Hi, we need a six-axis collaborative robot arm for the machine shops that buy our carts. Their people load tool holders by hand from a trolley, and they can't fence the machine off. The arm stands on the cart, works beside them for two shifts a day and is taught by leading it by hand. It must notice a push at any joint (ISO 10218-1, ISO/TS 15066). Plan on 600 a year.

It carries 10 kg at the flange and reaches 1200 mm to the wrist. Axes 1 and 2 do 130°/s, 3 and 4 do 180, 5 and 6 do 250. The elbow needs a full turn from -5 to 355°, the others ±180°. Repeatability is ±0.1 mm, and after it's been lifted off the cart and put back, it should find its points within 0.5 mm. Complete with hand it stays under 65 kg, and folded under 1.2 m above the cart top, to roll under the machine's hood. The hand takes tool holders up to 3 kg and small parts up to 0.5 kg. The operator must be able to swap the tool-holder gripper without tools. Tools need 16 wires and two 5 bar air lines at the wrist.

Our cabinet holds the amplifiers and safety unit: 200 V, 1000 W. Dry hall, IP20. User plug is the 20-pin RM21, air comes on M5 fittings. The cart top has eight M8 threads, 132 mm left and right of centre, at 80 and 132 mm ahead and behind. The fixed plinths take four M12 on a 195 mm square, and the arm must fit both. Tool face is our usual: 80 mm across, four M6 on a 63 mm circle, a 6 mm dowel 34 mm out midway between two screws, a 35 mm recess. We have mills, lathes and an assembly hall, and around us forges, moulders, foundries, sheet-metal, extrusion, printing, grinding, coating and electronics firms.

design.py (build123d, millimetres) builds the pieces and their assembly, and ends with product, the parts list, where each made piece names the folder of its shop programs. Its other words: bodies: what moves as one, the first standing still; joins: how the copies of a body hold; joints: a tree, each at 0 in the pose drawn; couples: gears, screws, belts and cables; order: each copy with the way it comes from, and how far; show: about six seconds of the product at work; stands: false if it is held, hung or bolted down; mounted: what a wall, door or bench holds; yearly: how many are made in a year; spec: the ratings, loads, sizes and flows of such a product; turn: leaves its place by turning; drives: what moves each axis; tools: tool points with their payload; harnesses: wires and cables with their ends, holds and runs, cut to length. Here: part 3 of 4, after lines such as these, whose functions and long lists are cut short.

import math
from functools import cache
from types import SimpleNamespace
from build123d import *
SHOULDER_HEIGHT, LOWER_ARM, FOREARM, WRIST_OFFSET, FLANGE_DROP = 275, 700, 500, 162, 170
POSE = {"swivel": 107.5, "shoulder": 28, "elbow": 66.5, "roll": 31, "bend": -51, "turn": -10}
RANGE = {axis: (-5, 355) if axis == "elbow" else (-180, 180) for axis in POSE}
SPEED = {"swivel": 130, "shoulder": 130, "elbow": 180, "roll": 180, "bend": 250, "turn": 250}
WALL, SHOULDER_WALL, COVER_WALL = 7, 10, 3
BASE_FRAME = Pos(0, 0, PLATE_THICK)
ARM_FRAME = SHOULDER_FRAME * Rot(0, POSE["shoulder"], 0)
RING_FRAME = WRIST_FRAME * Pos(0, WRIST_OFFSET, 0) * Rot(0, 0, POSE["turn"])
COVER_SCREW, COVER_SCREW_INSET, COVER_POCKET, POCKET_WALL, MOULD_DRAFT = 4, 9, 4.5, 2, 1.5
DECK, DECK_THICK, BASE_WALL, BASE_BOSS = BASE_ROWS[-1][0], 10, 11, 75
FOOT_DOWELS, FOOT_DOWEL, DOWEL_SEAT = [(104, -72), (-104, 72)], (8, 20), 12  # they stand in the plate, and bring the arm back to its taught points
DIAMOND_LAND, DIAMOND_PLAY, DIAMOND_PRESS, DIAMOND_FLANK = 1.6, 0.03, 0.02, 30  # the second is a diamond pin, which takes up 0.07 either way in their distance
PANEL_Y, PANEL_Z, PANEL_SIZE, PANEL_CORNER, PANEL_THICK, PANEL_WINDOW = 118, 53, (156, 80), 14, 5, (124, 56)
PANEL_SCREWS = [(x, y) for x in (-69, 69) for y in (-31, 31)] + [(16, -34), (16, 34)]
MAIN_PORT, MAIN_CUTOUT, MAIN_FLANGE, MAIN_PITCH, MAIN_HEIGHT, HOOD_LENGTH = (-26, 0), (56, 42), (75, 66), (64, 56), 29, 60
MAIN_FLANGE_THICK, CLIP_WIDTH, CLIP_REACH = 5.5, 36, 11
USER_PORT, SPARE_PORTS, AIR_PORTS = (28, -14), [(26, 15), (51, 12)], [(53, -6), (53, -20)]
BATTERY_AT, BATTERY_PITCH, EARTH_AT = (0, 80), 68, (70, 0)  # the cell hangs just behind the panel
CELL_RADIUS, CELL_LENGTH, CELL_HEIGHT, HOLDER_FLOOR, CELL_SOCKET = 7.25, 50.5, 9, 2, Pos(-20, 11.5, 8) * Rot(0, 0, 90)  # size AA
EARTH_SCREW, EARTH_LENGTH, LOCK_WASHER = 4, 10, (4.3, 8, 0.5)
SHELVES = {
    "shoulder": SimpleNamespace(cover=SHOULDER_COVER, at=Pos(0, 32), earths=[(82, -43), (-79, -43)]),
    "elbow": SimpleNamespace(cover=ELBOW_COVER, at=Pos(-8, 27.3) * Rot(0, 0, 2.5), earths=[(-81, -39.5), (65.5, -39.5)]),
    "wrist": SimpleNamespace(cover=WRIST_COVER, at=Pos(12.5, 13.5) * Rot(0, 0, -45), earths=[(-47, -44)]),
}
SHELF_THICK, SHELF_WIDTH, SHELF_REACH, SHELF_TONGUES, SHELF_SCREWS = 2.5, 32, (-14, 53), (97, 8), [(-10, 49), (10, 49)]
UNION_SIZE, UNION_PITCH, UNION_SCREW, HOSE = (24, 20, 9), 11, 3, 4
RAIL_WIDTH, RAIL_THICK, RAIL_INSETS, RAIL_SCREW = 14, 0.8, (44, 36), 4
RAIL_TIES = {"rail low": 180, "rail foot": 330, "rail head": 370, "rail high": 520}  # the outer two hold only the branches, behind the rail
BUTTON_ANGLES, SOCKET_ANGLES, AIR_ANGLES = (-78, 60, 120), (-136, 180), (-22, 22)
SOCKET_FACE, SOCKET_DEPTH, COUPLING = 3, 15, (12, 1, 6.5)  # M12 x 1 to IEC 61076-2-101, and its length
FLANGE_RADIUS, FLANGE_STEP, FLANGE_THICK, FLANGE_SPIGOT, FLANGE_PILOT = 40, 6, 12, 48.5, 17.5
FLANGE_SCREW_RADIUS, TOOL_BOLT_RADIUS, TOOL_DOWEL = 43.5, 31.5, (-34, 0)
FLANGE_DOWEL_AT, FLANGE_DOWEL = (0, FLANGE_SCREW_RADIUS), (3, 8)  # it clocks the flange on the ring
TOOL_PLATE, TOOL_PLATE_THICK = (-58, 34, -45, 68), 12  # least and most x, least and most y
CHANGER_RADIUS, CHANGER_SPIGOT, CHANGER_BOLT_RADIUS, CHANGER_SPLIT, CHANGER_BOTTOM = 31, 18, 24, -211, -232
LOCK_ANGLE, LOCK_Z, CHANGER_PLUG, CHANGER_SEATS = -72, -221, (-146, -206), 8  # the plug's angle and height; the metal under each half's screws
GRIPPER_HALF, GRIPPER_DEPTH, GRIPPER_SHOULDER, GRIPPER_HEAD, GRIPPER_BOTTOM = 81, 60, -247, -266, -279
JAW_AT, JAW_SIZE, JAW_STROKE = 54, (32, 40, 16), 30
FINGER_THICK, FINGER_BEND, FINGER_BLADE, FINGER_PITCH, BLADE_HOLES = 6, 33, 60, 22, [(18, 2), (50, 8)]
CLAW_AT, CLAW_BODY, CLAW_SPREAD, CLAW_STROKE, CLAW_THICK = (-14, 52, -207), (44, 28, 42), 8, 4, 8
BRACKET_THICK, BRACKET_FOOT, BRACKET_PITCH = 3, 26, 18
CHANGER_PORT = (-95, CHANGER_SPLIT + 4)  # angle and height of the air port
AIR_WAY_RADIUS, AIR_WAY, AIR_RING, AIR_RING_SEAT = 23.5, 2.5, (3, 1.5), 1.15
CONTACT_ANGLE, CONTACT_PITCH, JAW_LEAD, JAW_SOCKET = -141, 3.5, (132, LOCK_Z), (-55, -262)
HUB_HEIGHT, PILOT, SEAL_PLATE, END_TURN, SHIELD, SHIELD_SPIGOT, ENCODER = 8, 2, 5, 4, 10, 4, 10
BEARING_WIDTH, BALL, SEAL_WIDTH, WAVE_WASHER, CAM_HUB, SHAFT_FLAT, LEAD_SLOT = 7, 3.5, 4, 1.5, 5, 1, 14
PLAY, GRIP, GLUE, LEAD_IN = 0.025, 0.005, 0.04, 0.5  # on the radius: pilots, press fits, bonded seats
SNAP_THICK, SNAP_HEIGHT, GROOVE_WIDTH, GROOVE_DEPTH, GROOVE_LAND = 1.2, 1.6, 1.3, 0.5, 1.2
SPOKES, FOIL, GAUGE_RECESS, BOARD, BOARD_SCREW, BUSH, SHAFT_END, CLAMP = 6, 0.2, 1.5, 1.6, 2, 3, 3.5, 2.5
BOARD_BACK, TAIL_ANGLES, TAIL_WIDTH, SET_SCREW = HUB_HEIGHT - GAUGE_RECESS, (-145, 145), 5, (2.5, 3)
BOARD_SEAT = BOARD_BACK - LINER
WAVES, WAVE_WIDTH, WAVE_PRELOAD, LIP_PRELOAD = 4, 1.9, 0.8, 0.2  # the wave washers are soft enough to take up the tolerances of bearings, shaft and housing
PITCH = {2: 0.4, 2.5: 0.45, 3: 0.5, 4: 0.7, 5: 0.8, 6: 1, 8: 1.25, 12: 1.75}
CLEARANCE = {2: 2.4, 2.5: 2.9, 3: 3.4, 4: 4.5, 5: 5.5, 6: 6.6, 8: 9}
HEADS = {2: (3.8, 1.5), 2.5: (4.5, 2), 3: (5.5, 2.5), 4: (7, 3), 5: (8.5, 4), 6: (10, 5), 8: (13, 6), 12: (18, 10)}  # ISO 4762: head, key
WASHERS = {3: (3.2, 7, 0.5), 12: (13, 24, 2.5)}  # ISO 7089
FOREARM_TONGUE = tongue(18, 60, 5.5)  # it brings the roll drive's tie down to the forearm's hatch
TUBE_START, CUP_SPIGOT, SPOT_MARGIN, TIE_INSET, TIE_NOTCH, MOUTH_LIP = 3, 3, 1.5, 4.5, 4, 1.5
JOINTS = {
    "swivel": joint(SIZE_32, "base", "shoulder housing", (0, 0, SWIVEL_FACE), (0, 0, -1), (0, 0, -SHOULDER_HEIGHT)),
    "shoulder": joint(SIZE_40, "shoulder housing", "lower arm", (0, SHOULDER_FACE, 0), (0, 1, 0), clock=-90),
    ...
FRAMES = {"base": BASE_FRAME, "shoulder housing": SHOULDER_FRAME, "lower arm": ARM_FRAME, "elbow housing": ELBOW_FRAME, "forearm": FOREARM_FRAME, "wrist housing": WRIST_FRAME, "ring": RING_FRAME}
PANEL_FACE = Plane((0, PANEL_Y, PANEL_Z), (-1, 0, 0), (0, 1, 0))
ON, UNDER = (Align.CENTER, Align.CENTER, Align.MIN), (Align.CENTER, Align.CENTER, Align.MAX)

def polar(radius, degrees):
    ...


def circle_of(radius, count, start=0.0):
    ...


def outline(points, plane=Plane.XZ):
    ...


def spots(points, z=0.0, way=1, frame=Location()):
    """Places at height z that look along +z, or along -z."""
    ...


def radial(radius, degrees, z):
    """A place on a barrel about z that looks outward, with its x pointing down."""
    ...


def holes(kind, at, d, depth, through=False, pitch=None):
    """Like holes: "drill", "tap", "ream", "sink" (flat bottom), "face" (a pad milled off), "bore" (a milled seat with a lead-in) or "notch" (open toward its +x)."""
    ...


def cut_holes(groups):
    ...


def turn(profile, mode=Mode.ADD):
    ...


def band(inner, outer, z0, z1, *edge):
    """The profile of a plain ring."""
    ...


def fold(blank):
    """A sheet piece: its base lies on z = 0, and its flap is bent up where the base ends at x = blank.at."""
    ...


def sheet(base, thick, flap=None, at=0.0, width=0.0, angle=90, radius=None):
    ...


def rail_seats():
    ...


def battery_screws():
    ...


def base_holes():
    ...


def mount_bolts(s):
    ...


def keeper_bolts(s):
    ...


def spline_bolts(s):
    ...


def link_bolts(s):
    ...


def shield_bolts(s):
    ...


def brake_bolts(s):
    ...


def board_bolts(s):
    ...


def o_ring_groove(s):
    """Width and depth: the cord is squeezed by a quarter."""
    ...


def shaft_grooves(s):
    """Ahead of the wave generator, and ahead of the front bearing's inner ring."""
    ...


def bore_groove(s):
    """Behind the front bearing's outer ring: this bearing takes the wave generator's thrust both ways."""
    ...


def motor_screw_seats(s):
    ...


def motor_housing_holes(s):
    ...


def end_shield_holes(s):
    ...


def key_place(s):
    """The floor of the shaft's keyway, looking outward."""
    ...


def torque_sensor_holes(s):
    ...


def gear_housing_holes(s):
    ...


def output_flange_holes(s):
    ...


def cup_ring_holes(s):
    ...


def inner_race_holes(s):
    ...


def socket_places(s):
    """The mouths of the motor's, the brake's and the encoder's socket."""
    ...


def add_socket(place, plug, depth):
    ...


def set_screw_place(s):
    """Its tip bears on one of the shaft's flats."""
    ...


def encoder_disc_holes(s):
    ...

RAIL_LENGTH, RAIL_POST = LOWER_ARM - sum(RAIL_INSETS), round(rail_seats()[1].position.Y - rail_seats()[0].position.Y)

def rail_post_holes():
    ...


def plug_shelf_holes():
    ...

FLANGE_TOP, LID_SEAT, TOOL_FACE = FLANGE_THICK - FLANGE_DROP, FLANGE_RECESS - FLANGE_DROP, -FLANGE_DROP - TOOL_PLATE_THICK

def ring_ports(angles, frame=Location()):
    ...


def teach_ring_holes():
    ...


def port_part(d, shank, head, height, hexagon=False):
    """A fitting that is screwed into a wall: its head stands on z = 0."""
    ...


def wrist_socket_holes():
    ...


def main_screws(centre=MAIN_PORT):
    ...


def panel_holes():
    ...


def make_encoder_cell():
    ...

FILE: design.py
def make_cell_holder():
    width = 2 * CELL_RADIUS + 2.5
    with BuildPart() as piece:
        Box(BATTERY_PITCH + 10, width, HOLDER_FLOOR, align=ON)
        with GridLocations(CELL_LENGTH + 3, 0, 2, 1):
            Box(3, width, CELL_HEIGHT + 5, align=ON)  # contacts
        with GridLocations(0, width - 1.8, 1, 2):
            Box(14, 1.8, CELL_HEIGHT + 3, align=ON)  # clips
        add(make_encoder_cell(), mode=Mode.SUBTRACT)
        add_socket(CELL_SOCKET, (4.5, 5.8), 6.5)
        cut_holes([holes("drill", spots([(-BATTERY_PITCH / 2, 0), (BATTERY_PITCH / 2, 0)], HOLDER_FLOOR), CLEARANCE[4], HOLDER_FLOOR)])
    return piece.part


# ---- Hand, in the ring's frame
CLAW_FRAME = Pos(*CLAW_AT)
BRACKET_SCREWS = [(CLAW_AT[0] - 18, CLAW_AT[1] + way * BRACKET_PITCH / 2) for way in (-1, 1)]
CLAW_SCREWS = [(CLAW_BODY[0] + 7, y) for y in (-4, 4)]


def changer_bolts():
    return circle_of(CHANGER_BOLT_RADIUS, 4, 15)


def air_way(z, way=1):
    return spots([polar(AIR_WAY_RADIUS, CHANGER_PORT[0])], z, way)


def contacts():
    corners = [(CHANGER_BOLT_RADIUS + x * CONTACT_PITCH / 2, y * CONTACT_PITCH / 2) for x in (-1, 1) for y in (-1, 1)]
    return spots(corners, CHANGER_SPLIT, frame=Rot(0, 0, CONTACT_ANGLE))


def jaw_socket():
    return Pos(JAW_SOCKET[0], GRIPPER_DEPTH / 2, JAW_SOCKET[1]) * Rot(-90, 0, 0)


def tool_plate_plan():
    x0, x1, y0, y1 = TOOL_PLATE
    with BuildSketch() as plan:
        with Locations(((x0 + x1) / 2, (y0 + y1) / 2)):
            RectangleRounded(x1 - x0, y1 - y0, 3)
    return plan.sketch


def tool_plate_holes():
    bolts = circle_of(TOOL_BOLT_RADIUS, 4, 45)
    return [
        holes("sink", spots(bolts, TOOL_FACE, -1), 11, 6.2),
        holes("drill", spots(bolts, TOOL_FACE + 6.2, -1), CLEARANCE[6], TOOL_PLATE_THICK - 6.2),
        holes("ream", spots([TOOL_DOWEL], TOOL_FACE, -1), 6, TOOL_PLATE_THICK, through=True),
        holes("tap", spots(changer_bolts() + BRACKET_SCREWS, TOOL_FACE, -1), 4, TOOL_PLATE_THICK, through=True),
    ]


def make_tool_plate():
    with BuildPart() as piece:
        extrude(tool_plate_plan().moved(Pos(0, 0, TOOL_FACE)), TOOL_PLATE_THICK)
        turn(band(0, FLANGE_PILOT - 2 * PLAY, -FLANGE_DROP, PILOT - 0.5 - FLANGE_DROP))
        cut_holes(tool_plate_holes())
    return piece.part


def changer_head_holes():
    return [
        holes("sink", spots(changer_bolts(), CHANGER_SPLIT, -1), 8, TOOL_FACE - CHANGER_SEATS - CHANGER_SPLIT),
        holes("drill", spots(changer_bolts(), TOOL_FACE), CLEARANCE[4], CHANGER_SEATS),
        holes("sink", [radial(CHANGER_SPIGOT, LOCK_ANGLE, LOCK_Z)], 6.05, 8),
        holes("sink", [radial(CHANGER_RADIUS, *CHANGER_PORT)], HOSE, CHANGER_RADIUS - AIR_WAY_RADIUS + HOSE / 2),
        holes("drill", air_way(CHANGER_SPLIT, -1), AIR_WAY, CHANGER_PORT[1] - CHANGER_SPLIT),
        holes("sink", [radial(CHANGER_RADIUS, *CHANGER_PLUG)], 6, 6),
    ]


def make_changer_head():
    with BuildPart() as piece:
        turn([(0, TOOL_FACE), (CHANGER_RADIUS, TOOL_FACE, 1), (CHANGER_RADIUS, CHANGER_SPLIT, 0.5), (CHANGER_SPIGOT - PLAY, CHANGER_SPLIT), (CHANGER_SPIGOT - PLAY, CHANGER_BOTTOM + 3, 1), (0, CHANGER_BOTTOM + 3)])
        for z in (TOOL_FACE - 7, TOOL_FACE - 13, TOOL_FACE - 19):
            turn(band(CHANGER_RADIUS - 0.5, CHANGER_RADIUS, z, z + 1), Mode.SUBTRACT)
        with Locations(*contacts()):
            Cylinder(0.75, 1, align=UNDER)
        cut_holes(changer_head_holes())
    return piece.part


def changer_adapter_holes():
    bolts, seat = circle_of(CHANGER_BOLT_RADIUS, 4, LOCK_ANGLE + 45), CHANGER_BOTTOM + CHANGER_SEATS
    return [
        holes("sink", spots(bolts, CHANGER_SPLIT), 8, CHANGER_SPLIT - seat),
        holes("drill", spots(bolts, seat), CLEARANCE[4], CHANGER_SEATS),
        holes("sink", [radial(CHANGER_RADIUS, LOCK_ANGLE, LOCK_Z)], 19, 2),
        holes("tap", [radial(CHANGER_RADIUS - 2, LOCK_ANGLE, LOCK_Z)], 8, 12, through=True),
        holes("sink", air_way(CHANGER_SPLIT) + air_way(CHANGER_BOTTOM, -1), AIR_RING[0] + 2 * AIR_RING[1], AIR_RING_SEAT),
        holes("drill", air_way(CHANGER_SPLIT), AIR_WAY, CHANGER_SPLIT - CHANGER_BOTTOM),
        holes("sink", contacts(), 2.5, 1),
    ]


def make_air_ring():
    with BuildPart() as piece:
        Torus(sum(AIR_RING) / 2, AIR_RING[1] / 2)
    return piece.part


def make_changer_adapter():
    with BuildPart() as piece:
        turn(band(CHANGER_SPIGOT, CHANGER_RADIUS, CHANGER_BOTTOM, CHANGER_SPLIT, 0.5))
        cut_holes(changer_adapter_holes())
    return piece.part


def make_changer_lock():
    with BuildPart() as piece:
        add(port_part(8, 10, 18, 3))
        Cylinder(3, 18, align=UNDER)
        Box(16, 4, 7, align=ON)
    return piece.part


def make_changer_plug():
    with BuildPart() as piece:
        turn([(0, -6), (3, -6), (3, 0.5), (5, 0.5), (5, 20), (3.5, 28), (0, 28)])
    return piece.part


def jaw_slide(length, play):
    """The T of a jaw, and with play the slot that it runs in; z = 0 is the gripper's underside."""
    neck, head = 6 + play, 10 + play
    half = [(neck, -1), (neck, 4 - play), (head, 4 - play), (head, 9 + play)]
    return Solid.extrude(outline(half + [(-y, z) for y, z in reversed(half)], Plane.YZ.offset(-length / 2)), (length, 0, 0))


def gripper_holes():
    return [holes("tap", spots(circle_of(CHANGER_BOLT_RADIUS, 4, LOCK_ANGLE + 45), CHANGER_BOTTOM), 4, 10), holes("sink", air_way(CHANGER_BOTTOM), AIR_WAY, 12)]


def sunk_head(d):
    """The head of one of a bought unit's own screws, flush with a face that looks toward +z."""
    head, key = HEADS[d]
    with BuildPart() as gaps:
        with BuildSketch():
            Circle(head / 2 + 0.5)
            Circle(head / 2, mode=Mode.SUBTRACT)
            RegularPolygon(key / 2, 6, major_radius=False)
        extrude(amount=-d / 2)
    return gaps.part


def make_gripper():
    half = [(GRIPPER_HALF, GRIPPER_BOTTOM), (GRIPPER_HALF, GRIPPER_SHOULDER), (CHANGER_RADIUS + 10, GRIPPER_SHOULDER), (CHANGER_RADIUS + 2, CHANGER_BOTTOM)]
    head = sunk_head(4)
    with BuildPart() as piece:
        with BuildSketch(Plane.XZ) as side:
            Polygon(*half, *[(-x, z) for x, z in reversed(half)], align=None)
            fillet(side.vertices(), 7)
        extrude(amount=GRIPPER_DEPTH / 2, both=True)
        fillet([e for f in piece.faces().filter_by(Axis.Y) for e in f.edges()], 3)
        with Locations(*[(way * (JAW_AT - JAW_STROKE / 2), 0, GRIPPER_BOTTOM) for way in (-1, 1)]):
            add(jaw_slide(JAW_SIZE[0] + JAW_STROKE, 2 * PLAY), mode=Mode.SUBTRACT)
        with Locations(jaw_socket()):
            Cylinder(5, 4, align=ON)
        with Locations(*spots([(way * JAW_AT, GRIPPER_HEAD) for way in (-1, 1)], frame=Plane.XZ.offset(GRIPPER_DEPTH / 2).location)):
            add(head, mode=Mode.SUBTRACT)
        cut_holes(gripper_holes())
    return piece.part


def finger_place():
    """On the -x side of a jaw, with the blade toward -y."""
    return Plane((-JAW_SIZE[0] / 2, 0, -13), (0, -1, 0), (-1, 0, 0)).location


def finger_screws():
    return [(way * FINGER_PITCH / 2, 3) for way in (-1, 1)]


def jaw_holes():
    return [holes("tap", spots(finger_screws(), frame=finger_place()), 4, 8)]


def make_jaw():
    head = sunk_head(5)
    with BuildPart() as piece:
        with Locations((0, 0, -0.5)):
            Box(*JAW_SIZE, align=UNDER)
        chamfer(piece.edges().filter_by(Axis.X), 1)
        add(jaw_slide(JAW_SIZE[0], 0))
        with Locations(Plane.XZ.offset(JAW_SIZE[1] / 2).location * Pos(0, -JAW_SIZE[2] / 2)):
            add(head, mode=Mode.SUBTRACT)
        cut_holes(jaw_holes())
    return piece.part


def finger_blank():
    root, tip = 22, 37
    with BuildSketch() as base:
        Rectangle(JAW_SIZE[1] + 6, root)
    with BuildSketch() as blade:
        Polygon((0, -root / 2), (FINGER_BLADE, -1), (FINGER_BLADE, tip - 1), (10, root / 2), (0, root / 2), align=None)
        fillet(blade.vertices().group_by(Axis.X)[-1], 2)
    return sheet(base.sketch, FINGER_THICK, blade.sketch, JAW_SIZE[1] / 2 + 3, root, FINGER_BEND)


def finger_holes():
    """Two for the jaw's screws, and two in the blade for a gripping pad."""
    blank = finger_blank()
    blade = Pos(blank.at, 0, blank.thick + blank.radius) * Rot(0, -blank.angle, 0) * Pos(0, 0, -blank.radius)
    return [holes("drill", spots(finger_screws(), FINGER_THICK), CLEARANCE[4], FINGER_THICK), holes("drill", spots(BLADE_HOLES, frame=blade), CLEARANCE[3], FINGER_THICK)]


def make_finger():
    with BuildPart() as piece:
        add(fold(finger_blank()))
        cut_holes(finger_holes())
    return piece.part


def claw_bracket_blank():
    """Its foot lies under the tool plate, with x = 0 at the face that carries the second gripper."""
    width, bend = CLAW_BODY[1] + 2, 2 * BRACKET_THICK
    with BuildSketch() as foot:
        with Locations((-bend, 0)):
            Rectangle(BRACKET_FOOT - bend, width, align=(Align.MAX, Align.CENTER))
        with Locations(*[(x - CLAW_AT[0], y - CLAW_AT[1]) for x, y in BRACKET_SCREWS]):
            Circle(CLEARANCE[4] / 2, mode=Mode.SUBTRACT)
    middle = TOOL_FACE - CLAW_AT[2] - bend
    with BuildSketch() as leg:
        Rectangle(middle + CLAW_BODY[2] / 2, width, align=(Align.MIN, Align.CENTER))
        with Locations((middle - BRACKET_PITCH / 2, 0), (middle + BRACKET_PITCH / 2, 0)):
            Circle(CLEARANCE[4] / 2, mode=Mode.SUBTRACT)
    return sheet(foot.sketch, BRACKET_THICK, leg.sketch, -bend, width)


def make_claw_bracket():
    return fold(claw_bracket_blank())


def claw_gripper_holes():
    return [holes("tap", [radial(0, 180, way * BRACKET_PITCH / 2) for way in (-1, 1)], 4, 9)]


def claw_slide(height, play):
    """The T of a small jaw, or its slot, in the face at the far end of the second gripper."""
    half = [(1, 4 + play), (play - 3, 4 + play), (play - 3, 7 + play), (-7 - play, 7 + play)]
    return Solid.extrude(outline([(CLAW_BODY[0] + x, y) for x, y in half + [(x, -y) for x, y in reversed(half)]], Plane.XY.offset(-height / 2)), (0, 0, height))


def make_claw_gripper():
    with BuildPart() as piece:
        Box(*CLAW_BODY, align=(Align.MIN, Align.CENTER, Align.CENTER))
        chamfer(piece.edges().filter_by(Axis.X), 2)
        with Locations(*[(0, 0, way * (CLAW_SPREAD - CLAW_STROKE / 2)) for way in (-1, 1)]):
            add(claw_slide(6 + CLAW_STROKE, 2 * PLAY), mode=Mode.SUBTRACT)
        cut_holes(claw_gripper_holes())
    return piece.part


def claw_jaw_holes():
    return [holes("tap", spots(CLAW_SCREWS, 3), 3, 6, through=True)]


def make_claw_jaw():
    with BuildPart() as piece:
        add(claw_slide(6, 0))
        with Locations((CLAW_BODY[0] + 6.5, 0, 0)):
            Box(12, 16, 6)
        cut_holes(claw_jaw_holes())
    return piece.part


def claw_blank():
    half = [(1, 8), (20, 8), (30, 15), (46, 15), (52, 6)]
    with BuildSketch() as plan:
        Polygon(*[(CLAW_BODY[0] + x, y) for x, y in [(x, -y) for x, y in half] + half[::-1]], align=None)
        fillet(plan.vertices(), 3)
    return sheet(plan.sketch, CLAW_THICK)


def claw_holes():
    return [holes("drill", spots(CLAW_SCREWS, CLAW_THICK), CLEARANCE[3], CLAW_THICK)]


def make_claw():
    with BuildPart() as piece:
        add(fold(claw_blank()))
        cut_holes(claw_holes())
    return piece.part


# ---- Standard parts
def make_screw(d, length):
    head, key = HEADS[d]
    with BuildPart() as piece:
        turn([(0, -length), (d / 2, -length, d / 10), (d / 2, 0), (head / 2, 0), (head / 2, d, d / 12), (0, d)])
        with BuildSketch(Plane.XY.offset(d)):
            RegularPolygon(key / 2, 6, major_radius=False)
        extrude(amount=-0.55 * d, mode=Mode.SUBTRACT)
    return piece.part


def make_set_screw():
    d, length = SET_SCREW
    with BuildPart() as piece:
        turn([(0, -length), (d / 2, -length, 0.5), (d / 2, 0), (0, 0)])
        with BuildSketch():
            RegularPolygon(0.65, 6, major_radius=False)
        extrude(amount=-1.2, mode=Mode.SUBTRACT)
    return piece.part


def make_dowel(d, length):
    with BuildPart() as piece:
        turn([(0, 0), (d / 2, 0, d / 10), (d / 2, length, d / 10), (0, length)])
    return piece.part


def make_diamond_pin():
    """Its round shank, ground to p6, is pressed in; its head bears only on two lands, at +y and -y."""
    d, length = FOOT_DOWEL
    shank, head, (run, rise) = (d + DIAMOND_PRESS) / 2, (d - DIAMOND_PLAY) / 2, polar(d, DIAMOND_FLANK - 90)
    land = math.sqrt(head**2 - DIAMOND_LAND**2 / 4)
    with BuildPart() as piece:
        turn([(0, 0), (shank, 0, d / 10), (shank, DOWEL_SEAT), (head, DOWEL_SEAT), (head, length, d / 10), (0, length)])
        with BuildSketch(Plane.XY.offset(DOWEL_SEAT)):
            Polygon((DIAMOND_LAND / 2 + run, land + rise), (d, d), (DIAMOND_LAND / 2, d), (DIAMOND_LAND / 2, land), align=None)
            mirror(about=Plane.XZ)
            mirror(about=Plane.YZ)
        extrude(amount=length - DOWEL_SEAT, mode=Mode.SUBTRACT)
    return piece.part


def make_washer(d):
    bore, outside, thick = WASHERS[d]
    with BuildPart() as piece:
        turn(band(bore / 2, outside / 2, 0, thick))
    return piece.part


def make_lock_washer():
    """Drawn flat, as it lies when the screw is tight."""
    bore, outside, thick = LOCK_WASHER
    with BuildPart() as piece:
        turn(band(bore / 2, outside / 2, 0, thick))
        with PolarLocations(outside / 2, 8):
            Box(2, 0.6, thick, align=ON, mode=Mode.SUBTRACT)
    return piece.part


def make_snap_ring(g):
    """An open ring of flat wire that lies on its groove's floor."""
    free = g.floor + math.copysign(SNAP_HEIGHT, g.seat - g.floor)
    with BuildPart() as piece:
        revolve(outline(band(*sorted((g.floor, free)), 0, SNAP_THICK)), Axis.Z, 345)
    return piece.part


def make_wave_washer(s):
    """Drawn into bearing and shield by its preload."""
    middle, rise, steps = s.bearing_r - 1.25, WAVE_WASHER + WAVE_PRELOAD - s.strip_w, 8
    with BuildPart(mode=Mode.PRIVATE) as wave:
        for k in range(steps + 1):
            with BuildSketch(Plane.XZ.rotated((0, 0, 360 * k / steps / WAVES))):
                with Locations((middle, (WAVE_WASHER + rise * math.cos(math.tau * k / steps)) / 2)):
                    Rectangle(WAVE_WIDTH, s.strip_w)
        loft()
    with BuildPart() as piece:
        with PolarLocations(0, WAVES):
            add(wave.part)
    return piece.part


# ---- Where each copy sits, on which body, and in which order it goes in
PIECES, PLACES, BODIES, JOINS, ORDER, HINGES, COUPLES, DRIVES = {}, {}, {}, [], [], [], [], []
ENDS, BUTTON_ENDS, HOLDS, LAID_AFTER = {}, {}, {}, {}
WHITE, BLUE, PALE = "#eceeec paint", "#1a4aa0 plastic", "#eeedf2 plastic"
UP, DOWN = (0, 0, 1), (0, 0, -1)


def point(frame, x=0.0, y=0.0, z=0.0):
    return list((frame * Pos(x, y, z)).position)


def way(frame, direction=UP):
    return list((frame * Pos(*direction)).position - frame.position)


def threads(groups):
    return [{"male": False, "d": h.d, "pitch": h.pitch, "from": point(at), "to": point(at, z=-h.depth)} for h in groups if h.kind == "tap" for at in h.at]


def made(name, material, finish, drillings=()):
    PIECES[name] = {"folder": name.lower().replace(" ", "_"), "material": material, "finish": finish, "threads": threads(drillings)}
    return name


def bought(name, what, finish, grams=None, drillings=(), male=None, **more):
    stud = [{"male": True, "d": male[0], "pitch": male[1], "from": [0, 0, 0], "to": [0, 0, -male[2]]}] if male else []
    PIECES[name] = {"bought": what, "finish": finish, **more}
    PIECES[name].update({key: value for key, value in (("grams", grams), ("threads", threads(drillings) + stud)) if value})
    return name


def place(piece, body, *places):
    known = PLACES.setdefault(piece, [])
    names = [f"{piece}-{len(known) + k + 1}" for k in range(len(places))]
    known += places
    BODIES.setdefault(body, []).extend(names)
    return names


def put(steps, names, frame, direction=UP, travel=150):
    steps.append({"put": names, "from": way(frame, direction), "travel": travel})
    return names[0]


def fit(steps, piece, body, at, direction=UP, travel=150):
    return put(steps, place(piece, body, at), at, direction, travel)


def screw_in(steps, d, length, body, places, travel=150, steel="12.9"):
    name = f"Screw M{d}x{length}" + (" stainless" if steel == "A2" else "")
    bought(name, f"ISO4762 M{d}x{length}", "stainless steel" if steel == "A2" else "blackened steel")
    return put(steps, place(name, body, *places), places[0], UP, travel)


def washer(d):
    return bought(f"Washer M{d}", f"ISO7089 M{d}", "zinc steel")


def earth(steps, name, body, at, degrees, travel=150):
    """Each casting that 200 V wires pass has earth screws of its own, on bare metal and locked."""
    fit(steps, bought("Lock washer", f"serrated lock washer DIN 6798 A {LOCK_WASHER[0]}", "stainless steel"), body, at, UP, travel)
    stud = screw_in(steps, EARTH_SCREW, EARTH_LENGTH, body, [at * Pos(0, 0, LOCK_WASHER[2])], travel, "A2")
    ENDS[name] = {"on": stud, "by": f"ring M{EARTH_SCREW}", "at": point(at), "out": way(at, (*polar(1, degrees), 0)), "row": way(at)}


def dowel(d, length):
    return bought(f"Dowel {d}x{length}", f"ISO2338 {d}x{length}", "steel")


def group(name):
    ORDER.append({"group": name, "steps": []})
    return ORDER[-1]["steps"]


GEAR_GRAMS = {40: (520, 260, 920, 720, 880), 32: (290, 200, 420, 780, 900), 25: (140, 110, 180, 420, 480), 20: (75, 65, 90, 285, 295), 17: (45, 45, 60, 200, 210), 14: (35, 35, 38, 115, 160)}
MOTOR_GRAMS = {40: (700, 310), 32: (470, 210), 25: (380, 185), 17: (190, 42), 14: (100, 20)}
UNIT_GRAMS = {32: (520, 70), 25: (330, 50), 17: (105, 28), 14: (75, 22)}
# The end shields and seal plates of the big drives are of steel.
PLATES = {n: ("steel C45", "steel") if n >= 25 else ("aluminium 7075-T6", "aluminium") for n in GEAR_GRAMS}
UNIT_PLUGS = {"motor": "Micro-Fit 2x2", "brake": "JST PH 2", "encoder": "JST GH 7"}
# The plug pairs on each shelf, which stand on edge: housing, place across the shelf, height of the middle
PLUG_PAIRS = {
    "shoulder": {"power": ("Micro-Fit 2x11", -17, 17.5), "signal": ("DF11 20", 15, 11.5), "user": ("DF11 16", 24, 9.5)},
    "elbow": {"power": ("Micro-Fit 2x7", -17, 11.5), "signal": ("DF11 20", 15, 11.5), "user": ("DF11 16", 24, 9.5)},
    "wrist": {"signal": ("DF11 10", 15, 6.5), "user": ("DF11 16", -15, 9.5)},
}
# Radius of the harness at the ties that aren't on a drive's axis
BUNDLE = {"shoulder": 6, "elbow": 5.7, "wrist": 4.8, "branch": 3.5}


def snap_ring(steps, name, body, at, g, direction):
    what = f"snap ring for a {2 * g.seat:g} {'shaft' if g.floor < g.seat else 'bore'}"
    put(steps, place(bought(name, what, "blackened steel", flexible=True), body, at * Pos(0, 0, (g.z0 + g.z1 - SNAP_THICK) / 2)), at, direction)


def lip_seal_of(name, shaft, seat):
    return bought(name, f"shaft seal {2 * shaft:g}x{2 * seat:g}x{SEAL_WIDTH} NBR", "black rubber", material="rubber NBR")


def fit_o_ring(steps, s, which, body, at):
    name = f"{('Front', 'Rear')[which]} O ring {s.size}"
    fit(steps, bought(name, f"ORING {2 * s.o_ring_r[which] - s.cord:g}x{s.cord}", "black rubber", material="rubber NBR"), body, at, DOWN)


def gear_set(s):
    return f"strain wave reducer set, {'cup' if s.cup else 'hat'} type, size {s.size}, {s.ratio}:1"


def build_motor(axis, at):
    """Housing, frameless motor, shaft and bearings; gives the steps, the shaft and the stator."""
    s, host, rotor = JOINTS[axis].size, JOINTS[axis].host, f"{axis} rotor"
    n, m, back = s.size, s.like.size, at * Pos(0, 0, s.z_rear - s.like.z_rear)
    k, winding = (n, at) if n in MOTOR_GRAMS else (m, back)
    stator_g, rotor_g = MOTOR_GRAMS[k]
    motor = f"frameless servo motor 200 V {s.watts} W {s.motor_nm} N m"
    bearing = f"ball bearing {s.bearing}ZZ C3 {2 * s.journal_r:g}x{2 * s.bearing_r:g}x{BEARING_WIDTH}"  # the front one is pressed on both its rings

    spindle = group(f"{axis} spindle")
    shaft = fit(spindle, made(f"Rotor shaft {n}", "steel C45", "steel"), rotor, at)
    magnets = fit(spindle, bought(f"Rotor {k}", motor, "nickel", rotor_g), rotor, winding)

    def fit_bearing(z):
        rings = place(bought(f"Bearing outer ring {m}", bearing, "steel"), host, at * Pos(0, 0, z)) + place(bought(f"Bearing inner ring {m}", bearing, "steel"), rotor, at * Pos(0, 0, z))
        JOINS.append([rings[1], shaft, "press"])
        return put(steps, rings, at)

    steps = group(f"{axis} motor")
    housing = fit(steps, made(f"Motor housing {n}", "aluminium 6061-T6", "aluminium", motor_housing_holes(s)), host, at)
    JOINS.append([fit_bearing(s.z_bearing), housing, "press"])
    snap_ring(steps, f"Bore snap ring {m}", host, at, bore_groove(s), UP)
    stator = fit(steps, bought(f"Stator {k}", motor, "copper", stator_g), host, winding)
    put(steps, [f"@{axis} spindle"], at)
    snap_ring(steps, f"Journal snap ring {m}", rotor, at, shaft_grooves(s)[1], DOWN)
    JOINS.append([fit(steps, lip_seal_of(f"Rear seal {m}", s.journal_r, s.seal_r[1]), host, at * Pos(0, 0, s.z_nose + SEAL_WIDTH) * Rot(180, 0, 0)), housing, "press"])
    fit_bearing(s.z_shield)
    fit(steps, bought(f"Wave washer {m}", f"wave spring washer for a {2 * s.bearing_r:g} bore", "steel", flexible=True), host, at * Pos(0, 0, s.z_shield + BEARING_WIDTH))
    JOINS.append([fit(steps, made(f"End shield {m}", *PLATES[m], end_shield_holes(s.like)), host, back), housing, "press"])
    screw_in(steps, s.shield_m, s.shield_screw, host, spots(shield_bolts(s), s.z_brake, 1, at))

    key = fit(steps, bought("Key {}x{}".format(*s.key), "parallel key DIN 6885 A {0}x{0}x{1}".format(*s.key), "steel"), rotor, at * key_place(s))
    pin = fit(steps, dowel(3, 12), host, spots([(s.bolt_r, 0)], s.z_mount - 0.5, -1, at)[0])
    fit_o_ring(steps, s, 1, host, at * Pos(0, 0, s.z_housing + o_ring_groove(s)[1] / 2))
    JOINS.extend([*([part, seat, "glue"] for part, seat in ((stator, housing), (magnets, shaft), (key, shaft))), [pin, housing, "press"]])
    DRIVES.append({"joint": axis, "by": [stator, magnets], "rated": s.rated, "peak": s.peak, "speed": SPEED[axis], "brake": True})
    return steps, shaft, stator


def close_motor(steps, axis, at, stator):
    """Brake, encoder, tube bush and rear clamp. They follow the wave generator, which is pressed on while the shaft's bare end stands on the anvil."""
    s, host, rotor = JOINTS[axis].size, JOINTS[axis].host, f"{axis} rotor"
    m, back = s.like.size, at * Pos(0, 0, s.z_rear - s.like.z_rear)
    brake_g, encoder_g = UNIT_GRAMS[m]
    brake, encoder = f"spring-applied holding brake 24 V {s.brake_nm} N m", f"hollow multiturn absolute encoder 5 V, bore {2 * s.journal_r - 1:g}"

    def fit_unit(name, what, grams, finishes, drillings=()):
        parts = place(bought(f"{name} {m}", what, finishes[0], grams), host, back) + place(bought(f"{name} disc {m}", what, finishes[1], round(grams / 8), drillings), rotor, back)
        return put(steps, parts, at)

    units = [stator, fit_unit("Brake", brake, brake_g, ("zinc steel", "#4a4038 plastic")), fit_unit("Encoder", encoder, encoder_g, ("black plastic", "stainless steel"), encoder_disc_holes(s.like))]
    fit(steps, bought("Set screw", "ISO4026 M{}x{}".format(*SET_SCREW), "blackened steel"), rotor, at * set_screw_place(s))
    fit(steps, made(f"Tube bush {m}", "acetal (POM)", "white plastic"), host, back)
    name, upright = ("Forearm stay", FOREARM_TONGUE) if axis == "roll" else (f"Rear clamp {m}", s.rear)
    clamp = fit(steps, made(name, "structural steel S355", "zinc steel"), host, at * Pos(0, 0, s.z_rear))
    screw_in(steps, s.brake_m, s.brake_screw, host, spots(brake_bolts(s), s.z_rear + CLAMP, 1, at))

    if upright:
        HOLDS[f"{axis} rear"] = {"tie": clamp, "at": point(at, z=s.z_rear + upright.height - TIE_INSET), "along": way(at)}
    for (unit, plug), copy, socket in zip(UNIT_PLUGS.items(), units, socket_places(s)):
        ENDS[f"{axis} {unit}"] = {"on": copy, "by": plug, "at": point(at * socket), "out": way(at), "row": way(at * socket, (0, 1, 0)), "keyed": f"a sleeve in the colour of the {axis} axis"}
    ENDS[f"{axis} motor"]["amps"] = 8  # contacts for AWG18


def fit_generator(steps, axis, at, shaft):
    s, rotor = JOINTS[axis].size, f"{axis} rotor"
    cam = fit(steps, bought(f"Wave generator {s.size}", gear_set(s), "steel", GEAR_GRAMS[s.size][0]), rotor, at, DOWN)
    snap_ring(steps, f"Cam snap ring {s.like.size}", rotor, at, shaft_grooves(s)[0], DOWN)
    JOINS.append([cam, shaft, "press"])
    return cam


def fit_races(steps, j, at, out, direction):
    s = j.size
    rollers, (*_, inner_g, outer_g) = f"crossed roller bearing with lip and face seals, for size {s.size}, {2 * s.unit_r:g} x {s.race_w}, {s.tilt_nm} N m", GEAR_GRAMS[s.size]
    races = place(bought(f"Output bearing outer ring {s.size}", rollers, "steel", outer_g), j.host, at)
    put(steps, races + place(bought(f"Output bearing inner ring {s.size}", rollers, "steel", inner_g, inner_race_holes(s)), j.link, out), at, direction)


def fit_sensor(steps, axis, out):
    """The torque sensor with guide tube, gauges and board, screwed to the drive's output."""
    j, core = JOINTS[axis], []
    s, m = j.size, j.size.like.size
    n = m if s.cup else s.size
    sensor = fit(core, made(f"Torque sensor {n}", "alloy steel 42CrMo4", "steel", torque_sensor_holes(s)), j.link, out)
    tube = fit(core, made(f"Guide tube {s.size}", "stainless steel 304", "stainless steel"), j.link, out)
    gauges = f"strain gauge foil, two full bridges of 1 kOhm, {2 * s.rim_r:g} across"
    foil = fit(core, bought(f"Gauge foil {n}", gauges, "#c8862a plastic", 1, flexible=True), j.link, out, DOWN)
    pin = fit(core, dowel(*s.dowel), j.link, out * Pos(0, s.link_bolt_r, -s.dowel[1] / 2), DOWN)
    ORDER.insert(-1, {"group": f"{axis} sensor", "steps": core})
    put(steps, [f"@{axis} sensor"], out, DOWN, 200)
    screw_in(steps, s.bolt_m, s.spline_screw, j.link, spots(spline_bolts(s), s.z_spline_head, -1, out))
    fit(steps, made(f"Board liner {m}", "PET", "white plastic"), j.link, spots([(0, 0)], BOARD_BACK, -1, out)[0])
    board = fit(steps, made(f"Sensor board {m}", "FR4", "green plastic"), j.link, spots([(0, 0)], BOARD_SEAT, -1, out)[0])
    screw_in(steps, BOARD_SCREW, 5, j.link, spots(board_bolts(s), BOARD_SEAT - BOARD, -1, out))
    JOINS.extend([[tube, sensor, "glue"], [foil, sensor, "glue"], [pin, sensor, "press"]])
    ENDS[f"{axis} sensor"] = {"board": board, "ref": "J1", "out": way(out, DOWN)}

def build_hat_gear(steps, axis, at, out, shaft):
    """The flexspline's brim carries the motor, and the circular spline turns; gives the wave generator and these two. The generator goes in last, from the toothed end."""
    j, lid = JOINTS[axis], []
    s, n = j.size, j.size.size
    flexspline = fit(steps, bought(f"Flexspline {n}", gear_set(s), "steel", GEAR_GRAMS[n][1]), j.host, at, DOWN)
    fit_races(steps, j, at, out, DOWN)
    screw_in(steps, 2.5, s.keeper_screw, j.host, spots(keeper_bolts(s), s.z_keeper_head, -1, at))
    spline = fit(steps, bought(f"Circular spline {n}", gear_set(s), "cast iron", GEAR_GRAMS[n][2]), j.link, out, DOWN)
    cam = fit_generator(steps, axis, at, shaft)
    fit_o_ring(steps, s, 0, j.link, out * Pos(0, 0, s.z_spline - o_ring_groove(s)[1] / 2))
    plate = fit(lid, made(f"Seal plate {n}", *PLATES[n]), j.link, out)
    JOINS.append([fit(lid, lip_seal_of(f"Front seal {s.like.size}", s.cam_r, s.seal_r[0]), j.link, out * Pos(0, 0, s.z_seal)), plate, "press"])
    ORDER.insert(-1, {"group": f"{axis} seal", "steps": lid})
    put(steps, [f"@{axis} seal"], at, DOWN)
    fit_sensor(steps, axis, out)
    ORDER[-1]["group"] = f"{axis} drive"
    return cam, flexspline, spline


def build_cup_gear(motor, axis, at, out, shaft):
    """The circular spline carries the motor, and the cup turns; gives the wave generator and these two. The gear's faces are sealed with liquid gasket.
    Both splines are meshed on the output bearing first; the motor then brings the generator in from the toothed end, and the drive is run on the bench."""
    j = JOINTS[axis]
    s, n = j.size, j.size.size
    *_, race_screws, boss_screws = output_flange_holes(s)
    cam, steps = fit_generator(motor, axis, at, shaft), group(f"{axis} drive")
    fit(steps, made(f"Output flange {n}", "steel C45", "steel", output_flange_holes(s)), j.link, out)
    fit_races(steps, j, at, out, UP)
    screw_in(steps, s.bolt_m, s.race_screw, j.link, [out * seat for seat in race_screws.at])
    cup = fit(steps, bought(f"Flexspline {n}", gear_set(s), "steel", GEAR_GRAMS[n][1]), j.link, out)
    ring = fit(steps, made(f"Cup ring {n}", "steel C45", "steel", cup_ring_holes(s)), j.link, out)
    JOINS.append([fit(steps, lip_seal_of(f"Front seal {s.like.size}", s.cam_r, s.seal_r[0]), j.link, out * Pos(0, 0, s.z_seal)), ring, "press"])
    screw_in(steps, *s.boss_screw, j.link, [out * seat for seat in boss_screws.at])
    fit(steps, made(f"Gear housing {n}", "aluminium 7075-T6", "aluminium", gear_housing_holes(s)), j.host, at)
    screw_in(steps, s.keeper_m, s.keeper_screws[0], j.host, spots(keeper_bolts(s), s.z_mount_head, -1, at))
    spline = fit(steps, bought(f"Circular spline {n}", gear_set(s), "cast iron", GEAR_GRAMS[n][2]), j.host, at)
    put(steps, [f"@{axis} motor"], at)
    screw_in(steps, s.keeper_m, s.keeper_screws[1], j.host, [at * seat for seat in motor_screw_seats(s)])
    return cam, spline, cup


def build_drive(axis):
    """The whole joint, built on the bench: motor, strain wave gear, output bearing and, with a hat gear, torque sensor and its board."""
    j = JOINTS[axis]
    s, at, out = j.size, FRAMES[j.host] * j.in_host, FRAMES[j.link] * j.in_link
    steps, shaft, stator = build_motor(axis, at)
    cam, fixed, turning = (build_cup_gear if s.cup else build_hat_gear)(steps, axis, at, out, shaft)
    close_motor(steps, axis, at, stator)
    parent, child = sorted((j.host, j.link), key=list(FRAMES).index)
    along = way(FRAMES[child], {"shoulder": (0, 1, 0), "elbow": (0, -1, 0), "bend": (0, -1, 0)}.get(axis, UP))
    HINGES.append({"name": axis, "type": "hinge", "on": parent, "moves": child, "at": point(at, z=s.z_race + s.race_w / 2), "axis": along, "range": [end - POSE[axis] for end in RANGE[axis]]})
    HINGES.append({"name": f"{axis} rotor", "type": "hinge", "on": j.host, "moves": f"{axis} rotor", "at": point(at, z=s.z_wall), "axis": along})
    # Against a flexspline the wave generator turns once more than the set's ratio; against a circular spline, by that ratio the other way.
    turns = -s.ratio if s.cup else s.ratio + 1
    ratio, wheel = (turns, turning) if j.host == parent else (-turns, fixed)
    COUPLES.append({"follows": f"{axis} rotor", "drive": axis, "ratio": ratio, "between": [cam, wheel], "unit": True})


def seat_drive(steps, axis):
    j = JOINTS[axis]
    s, at = j.size, FRAMES[j.host] * j.in_host
    put(steps, [f"@{axis} drive"], at, DOWN, 200)
    screw_in(steps, s.bolt_m, s.mount_screw, j.host, spots(mount_bolts(s), s.z_mount_head, -1, at))
    if s.cup:  # its sensor covers the mounting screws
        fit_sensor(steps, axis, FRAMES[j.link] * j.in_link)


def bolt_output(steps, axis, travel=100):
    """The front clamp and the screws that hold a link on a drive; gives the last piece that is put."""
    j = JOINTS[axis]
    s, at = j.size.like, spots([(0, 0)], -j.size.web_w, -1, FRAMES[j.link] * j.in_link)[0]
    clamp = fit(steps, made(f"Front clamp {s.size}", "structural steel S355", "zinc steel"), j.link, at, UP, travel)
    seats = spots(link_bolts(s), s.clamp_w, 1, at)
    if s.front:  # the ring is open at two of the screws
        first, *_, last = link_bolts(s)
        put(steps, place(washer(s.link_m), j.link, *spots([first, last], 0, 1, at)), at, UP, travel)
        seats = seats[1:-1] + spots([first, last], WASHERS[s.link_m][2], 1, at)
        HOLDS[f"{axis} front"] = {"tie": clamp, "at": point(at, BUNDLE["wrist"] - s.front.offset, 0, s.front.height - TIE_INSET), "along": way(at)}
        return screw_in(steps, s.link_m, s.link_screw, j.link, seats, travel)
    screw_in(steps, s.link_m, s.link_screw, j.link, seats, travel)
    bush = fit(steps, bought(f"Mouth bush {s.size}", f"nylon push-in bush for a {2 * s.tube_r:g} hole", "white plastic", material="PA6"), j.link, at * Pos(0, 0, CLAMP), UP, travel)
    JOINS.append([bush, clamp, "press"])
    return bush


def shelf_frame(name):
    return FRAMES[f"{name} housing"] * SHELVES[name].cover.seat.location * SHELVES[name].at


def fit_shelf(name, inward):
    """It goes in when the drives under it are plugged. inward: the end of the shelf, 1 or -1, at which the harness arrives from the base's side."""
    body, at = f"{name} housing", shelf_frame(name)
    shelf = fit(ORDER, made("Plug shelf", "structural steel S355", "zinc steel", plug_shelf_holes()), body, at)
    screw_in(ORDER, COVER_SCREW, 8, body, spots(SHELF_SCREWS, SHELF_THICK, 1, at), steel="A2")
    union = fit(ORDER, bought("Hose union", f"twin push-in union for {HOSE} mm tube", "black plastic", 6, material="PBT-GF30"), body, at * Pos(0, 0, SHELF_THICK))
    last = screw_in(ORDER, UNION_SCREW, 12, body, [at * Pos(0, 0, SHELF_THICK + UNION_SIZE[2])])
    for side, sign in (("in", inward), ("out", -inward)):
        out = {"out": way(at, (sign, 0, 0)), "after": last}
        HOLDS[f"{name} {side}"] = {"tie": shelf, "at": point(at, sign * (SHELF_TONGUES[0] / 2 - TIE_INSET), 0, SHELF_THICK + BUNDLE[name]), "along": way(at, (1, 0, 0)), "after": last}
        for k, y in enumerate((-UNION_PITCH / 2, UNION_PITCH / 2), 1):
            ENDS[f"{name} air {k} {side}"] = {"on": union, "by": "fitting", "at": point(at, sign * UNION_SIZE[0] / 2, y, SHELF_THICK + UNION_SIZE[2] / 2), **out}
        for kind, (plug, y, z) in PLUG_PAIRS[name].items():
            ENDS[f"{name} {kind} {side}"] = {"on": shelf, "by": plug, "at": point(at, 0, y, SHELF_THICK + z), "row": way(at), "fitted_in_place": True, **out}


def fit_rail():
    """The lower arm's harness is tied to it on the bench; it bends as it is drawn in through the shoulder's hub."""
    foot, head = (ARM_FRAME * seat for seat in rail_seats())
    fit(ORDER, bought("Rail post", f"hexagon spacer M{RAIL_SCREW} x {RAIL_POST}, male and female", "zinc steel", 8, rail_post_holes(), (RAIL_SCREW, PITCH[RAIL_SCREW], 7)), "lower arm", head)
    (rail,) = place(made("Cable rail", "stainless spring steel 301", "stainless steel"), "lower arm", foot)
    PIECES["Cable rail"]["flexible"] = True
    ORDER.append({"put": [rail], "in_place": "threaded"})
    for name, z in RAIL_TIES.items():
        over = RAIL_THICK + BUNDLE["shoulder"] if name in ("rail foot", "rail head") else -BUNDLE["branch"]
        HOLDS[name] = {"tie": rail, "at": point(foot, 0, z - RAIL_INSETS[0], over), "along": way(ARM_FRAME)}
    return screw_in(ORDER, RAIL_SCREW, 8, "lower arm", spots([(0, 0), (0, RAIL_LENGTH)], RAIL_THICK, 1, foot), 100, "A2")


def link(steps, body, drillings):
    return fit(steps, made(body.capitalize(), "aluminium A356", WHITE, drillings), body, FRAMES[body])


def close(name, finish, body, seat, screws, travel=60):
    at = FRAMES[body] * seat
    fit(ORDER, made(name, "ABS", finish), body, at, UP, travel)
    screw_in(ORDER, COVER_SCREW, 10, body, spots(screws, COVER_WALL, 1, at), travel, "A2")


def build_base():
    on_panel = BASE_FRAME * PANEL_FACE.location
    steps = group("panel")
    fit(steps, made("Connector panel", "mild steel S235", "zinc steel", panel_holes()), "base", on_panel)
    main, user, *air = spots([MAIN_PORT, USER_PORT, *AIR_PORTS], PANEL_THICK, 1, on_panel)
    fit(steps, bought("Main socket", "heavy-duty bulkhead connector, 42 pins and leading earth, 250 V 10 A", "#8d9091 paint", 230), "base", main)
    screw_in(steps, 4, 10, "base", spots(main_screws(), PANEL_THICK + MAIN_FLANGE_THICK, 1, on_panel), steel="A2")
    fit(steps, bought("User socket", "round 20-pin receptacle RM21WTR-20P", "black plastic", 30, male=(20, 1, 8)), "base", user)
    put(steps, place(bought("Port cap", "blanking plug M16x1", "black plastic", 5, male=(16, 1, 8)), "base", *spots(SPARE_PORTS, PANEL_THICK, 1, on_panel)), on_panel)
    put(steps, place(bought("Air inlet", "bulkhead fitting, M5 port to 4 mm tube", "nickel", 8, male=(8, 1, 8)), "base", *air), on_panel)
    ENDS["main"] = {"on": "Connector panel-1", "drawn": "Main socket-1", "by": "heavy-duty 42", "amps": 10, "at": point(main, z=-14), "out": way(main, DOWN)}
    ENDS["user"] = {"on": "Connector panel-1", "drawn": "User socket-1", "by": "M23 20", "at": point(user, z=-14), "out": way(user, DOWN)}
    for k, inlet in enumerate(air, 1):
        ENDS[f"air in {k}"] = {"on": f"Air inlet-{k}", "by": "fitting", "at": point(inlet, z=-14), "out": way(inlet, DOWN)}

    steps = group("base")
    link(steps, "base", base_holes())
    cell, stud = spots([BATTERY_AT, EARTH_AT], DECK - DECK_THICK, -1, BASE_FRAME)
    holder = fit(steps, bought("Cell holder", "AA clip holder with blocking diode, 0.1 A PTC fuse and JST PH socket", "black plastic", 8, material="PP"), "base", cell)
    screw_in(steps, 4, 6, "base", spots(battery_screws(), DECK - DECK_THICK - HOLDER_FLOOR, -1, BASE_FRAME))
    JOINS.append([fit(steps, bought("Encoder cell", "primary cell ER14505, 3.6 V 2.4 Ah", "#7a3a8c plastic", 18), "base", cell), holder, "snap"])
    earth(steps, "base earth", "base", stud, -90)
    seat_drive(steps, "swivel")
    put(steps, ["@panel"], on_panel)
    screw_in(steps, 4, 12, "base", spots(PANEL_SCREWS, PANEL_THICK, 1, on_panel), steel="A2")
    ENDS["battery"] = {"on": holder, "by": "JST PH 2", "at": point(cell * CELL_SOCKET), "out": way(cell), "row": way(cell * CELL_SOCKET, (0, 1, 0)), "keyed": "red housing; the brakes' are white"}


def build_ring():
    steps = group("ring")
    ring = fit(steps, made("Teach ring", "aluminium 6061-T6", WHITE, teach_ring_holes()), "ring", RING_FRAME)
    JOINS.append([fit(steps, dowel(*FLANGE_DOWEL), "ring", spots([FLANGE_DOWEL_AT], FLANGE_TOP + FLANGE_DOWEL[1] / 2, -1, RING_FRAME)[0]), ring, "press"])
    for k, at in enumerate(ring_ports(BUTTON_ANGLES, RING_FRAME), 1):
        button = fit(steps, bought("Teach button", "flush piezo push button M12x1 with solder lugs, 24 V 0.2 A", "white plastic", 7, male=(12, 1, 10)), "ring", at)
        BUTTON_ENDS[f"button {k}"] = {"on": button, "by": "solder", "at": point(at, z=-10), "out": way(at, DOWN), "row": way(at, (0, 1, 0))}
    for k, at in enumerate(ring_ports(AIR_ANGLES, RING_FRAME), 1):
        outlet = fit(steps, bought("Air outlet", "bulkhead banjo fitting M8x1 for 4 mm tube", "brass", 10, male=(8, 1, 9)), "ring", at)
        ENDS[f"air out {k}"] = {"on": outlet, "by": "fitting", "at": point(at, 3.2, 0, -13), "out": way(at, (1, 0, 0))}
    for k, at in enumerate(ring_ports(SOCKET_ANGLES, RING_FRAME), 1):
        socket = fit(steps, bought("Wrist socket", "M12 panel socket, 8 pins 2 A, M16x1 shank, with a JST PHD header", "nickel", 16, wrist_socket_holes(), (16, 1, 9)), "ring", at)
        ENDS[f"tool {k}"] = {"on": socket, "by": "JST PHD 8", "at": point(at, z=-SOCKET_DEPTH), "out": way(at, DOWN), "row": way(at, (0, 1, 0)), "fitted_in_place": True, "keyed": f"a sleeve marked {k}"}
    BUTTON_ENDS["buttons"] = {"board": "Sensor board 14-1", "ref": "J3", "out": way(RING_FRAME, DOWN)}


def slide(name, body, jaw, at, along, stroke, newtons):
    HINGES.append({"name": name, "type": "slide", "on": "ring", "moves": name, "at": point(at), "axis": way(at, along), "range": [0, stroke]})
    DRIVES.append({"joint": name, "by": [body, jaw], "rated": newtons, "peak": newtons, "speed": 60})


def build_hand():
    """Air and sensor wires reach the large gripper through the changer; the small one has a wrist socket of its own."""
    large, small = "parallel gripper cylinder, single-acting, air port in its top, M8 socket for its jaw sensors, 5 bar, 2 x 30 mm, 120 N", "parallel servo gripper 24 V 1 A, 2 x 4 mm, 40 N"
    steps = group("gripper")
    jaws = {name: RING_FRAME * Pos(side * JAW_AT, 0, GRIPPER_BOTTOM) for name, side in (("left jaw", -1), ("right jaw", 1))}
    parts = place(bought("Gripper", large, PALE, 620, gripper_holes()), "ring", RING_FRAME)
    for (name, at), side in zip(jaws.items(), (1, -1)):
        parts += place(bought("Jaw", large, "#e4e2d8 paint", 60, jaw_holes()), name, at)
        slide(name, parts[0], parts[-1], at, (side, 0, 0), JAW_STROKE, 120)
    put(steps, parts, RING_FRAME)
    for name, at in jaws.items():
        fit(steps, made("Finger", "aluminium 5052-H32", "aluminium"), name, at * finger_place(), (0, -1, 0))
        screw_in(steps, 4, 12, name, spots(finger_screws(), FINGER_THICK, 1, at * finger_place()), 30, "A2")
    air_ring = bought("Air O ring", "ORING {}x{}".format(*AIR_RING), "black rubber", material="rubber NBR")
    fit(steps, air_ring, "ring", RING_FRAME * air_way(CHANGER_BOTTOM + AIR_RING_SEAT / 2)[0])
    fit(steps, bought("Changer adapter", "manual tool changer 62 with air passage and four contacts, tool side with M8 lead", "aluminium", 120, changer_adapter_holes()), "ring", RING_FRAME)
    screw_in(steps, 4, 16, "ring", [RING_FRAME * at for at in changer_adapter_holes()[1].at])
    fit(steps, air_ring, "ring", RING_FRAME * air_way(CHANGER_SPLIT - AIR_RING_SEAT / 2)[0])

    steps, frame = group("claws"), RING_FRAME * CLAW_FRAME
    jaws = {name: spots([(0, 0)], side * CLAW_SPREAD, side, frame)[0] for name, side in (("upper claw", 1), ("lower claw", -1))}
    parts = place(bought("Claw gripper", small, "black paint", 110, claw_gripper_holes()), "ring", frame)
    for name, at in jaws.items():
        parts += place(bought("Claw jaw", small, "blackened steel", 12, claw_jaw_holes()), name, at)
        slide(name, parts[0], parts[-1], at * Pos(CLAW_BODY[0], 0, 0), DOWN, CLAW_STROKE, 40)
    put(steps, parts, frame)
    for name, at in jaws.items():
        fit(steps, made("Claw", "aluminium 5052-H32", "aluminium"), name, at * Pos(0, 0, 3))
        screw_in(steps, 3, 12, name, spots(CLAW_SCREWS, 3 + CLAW_THICK, 1, at))
    fit(steps, made("Claw bracket", "aluminium 5052-H32", "black paint"), "ring", spots([CLAW_AT[:2]], TOOL_FACE, -1, RING_FRAME)[0], (-1, 0, 0))
    screw_in(steps, 4, 10, "ring", [frame * at * Pos(0, 0, BRACKET_THICK) for at in claw_gripper_holes()[0].at], steel="A2")

    pin = fit(ORDER, dowel(6, 12), "ring", spots([TOOL_DOWEL], 5.5 - FLANGE_DROP, -1, RING_FRAME)[0])
    JOINS.append([pin, "Tool flange-1", "press"])
    fit(ORDER, made("Tool plate", "aluminium 6061-T6", "aluminium", tool_plate_holes()), "ring", RING_FRAME, DOWN)
    screw_in(ORDER, 6, 12, "ring", [RING_FRAME * at for at in tool_plate_holes()[1].at])
    fit(ORDER, bought("Changer head", "manual tool changer 62 with air passage and four contacts, robot side", "aluminium", 220), "ring", RING_FRAME, DOWN)
    screw_in(ORDER, 4, 16, "ring", spots(changer_bolts(), TOOL_FACE - CHANGER_SEATS, -1, RING_FRAME))
    put(ORDER, ["@claws"], RING_FRAME, DOWN)
    screw_in(ORDER, 4, 10, "ring", spots(BRACKET_SCREWS, TOOL_FACE - BRACKET_THICK, -1, RING_FRAME), steel="A2")
    put(ORDER, ["@gripper"], RING_FRAME, DOWN)
    lock, port = (RING_FRAME * hole.at[0] for hole in (changer_adapter_holes()[3], changer_head_holes()[-1]))
    fit(ORDER, bought("Changer lock", "locking thumb screw M8 with dog point", "stainless steel", 14, male=(8, PITCH[8], 10)), "ring", lock)
    JOINS.append([fit(ORDER, bought("Changer plug", "moulded M8 plug, 4 pins", "#8fc4a0 plastic", 6), "ring", port), "Changer head-1", "press"])
    for socket in PLACES["Wrist socket"]:
        fit(ORDER, bought("Wrist plug", "moulded angled M12 plug, 8 pins, with coupling nut", "#8fc4a0 plastic", 14, male=COUPLING), "ring", socket * Pos(0, 0, SOCKET_FACE))
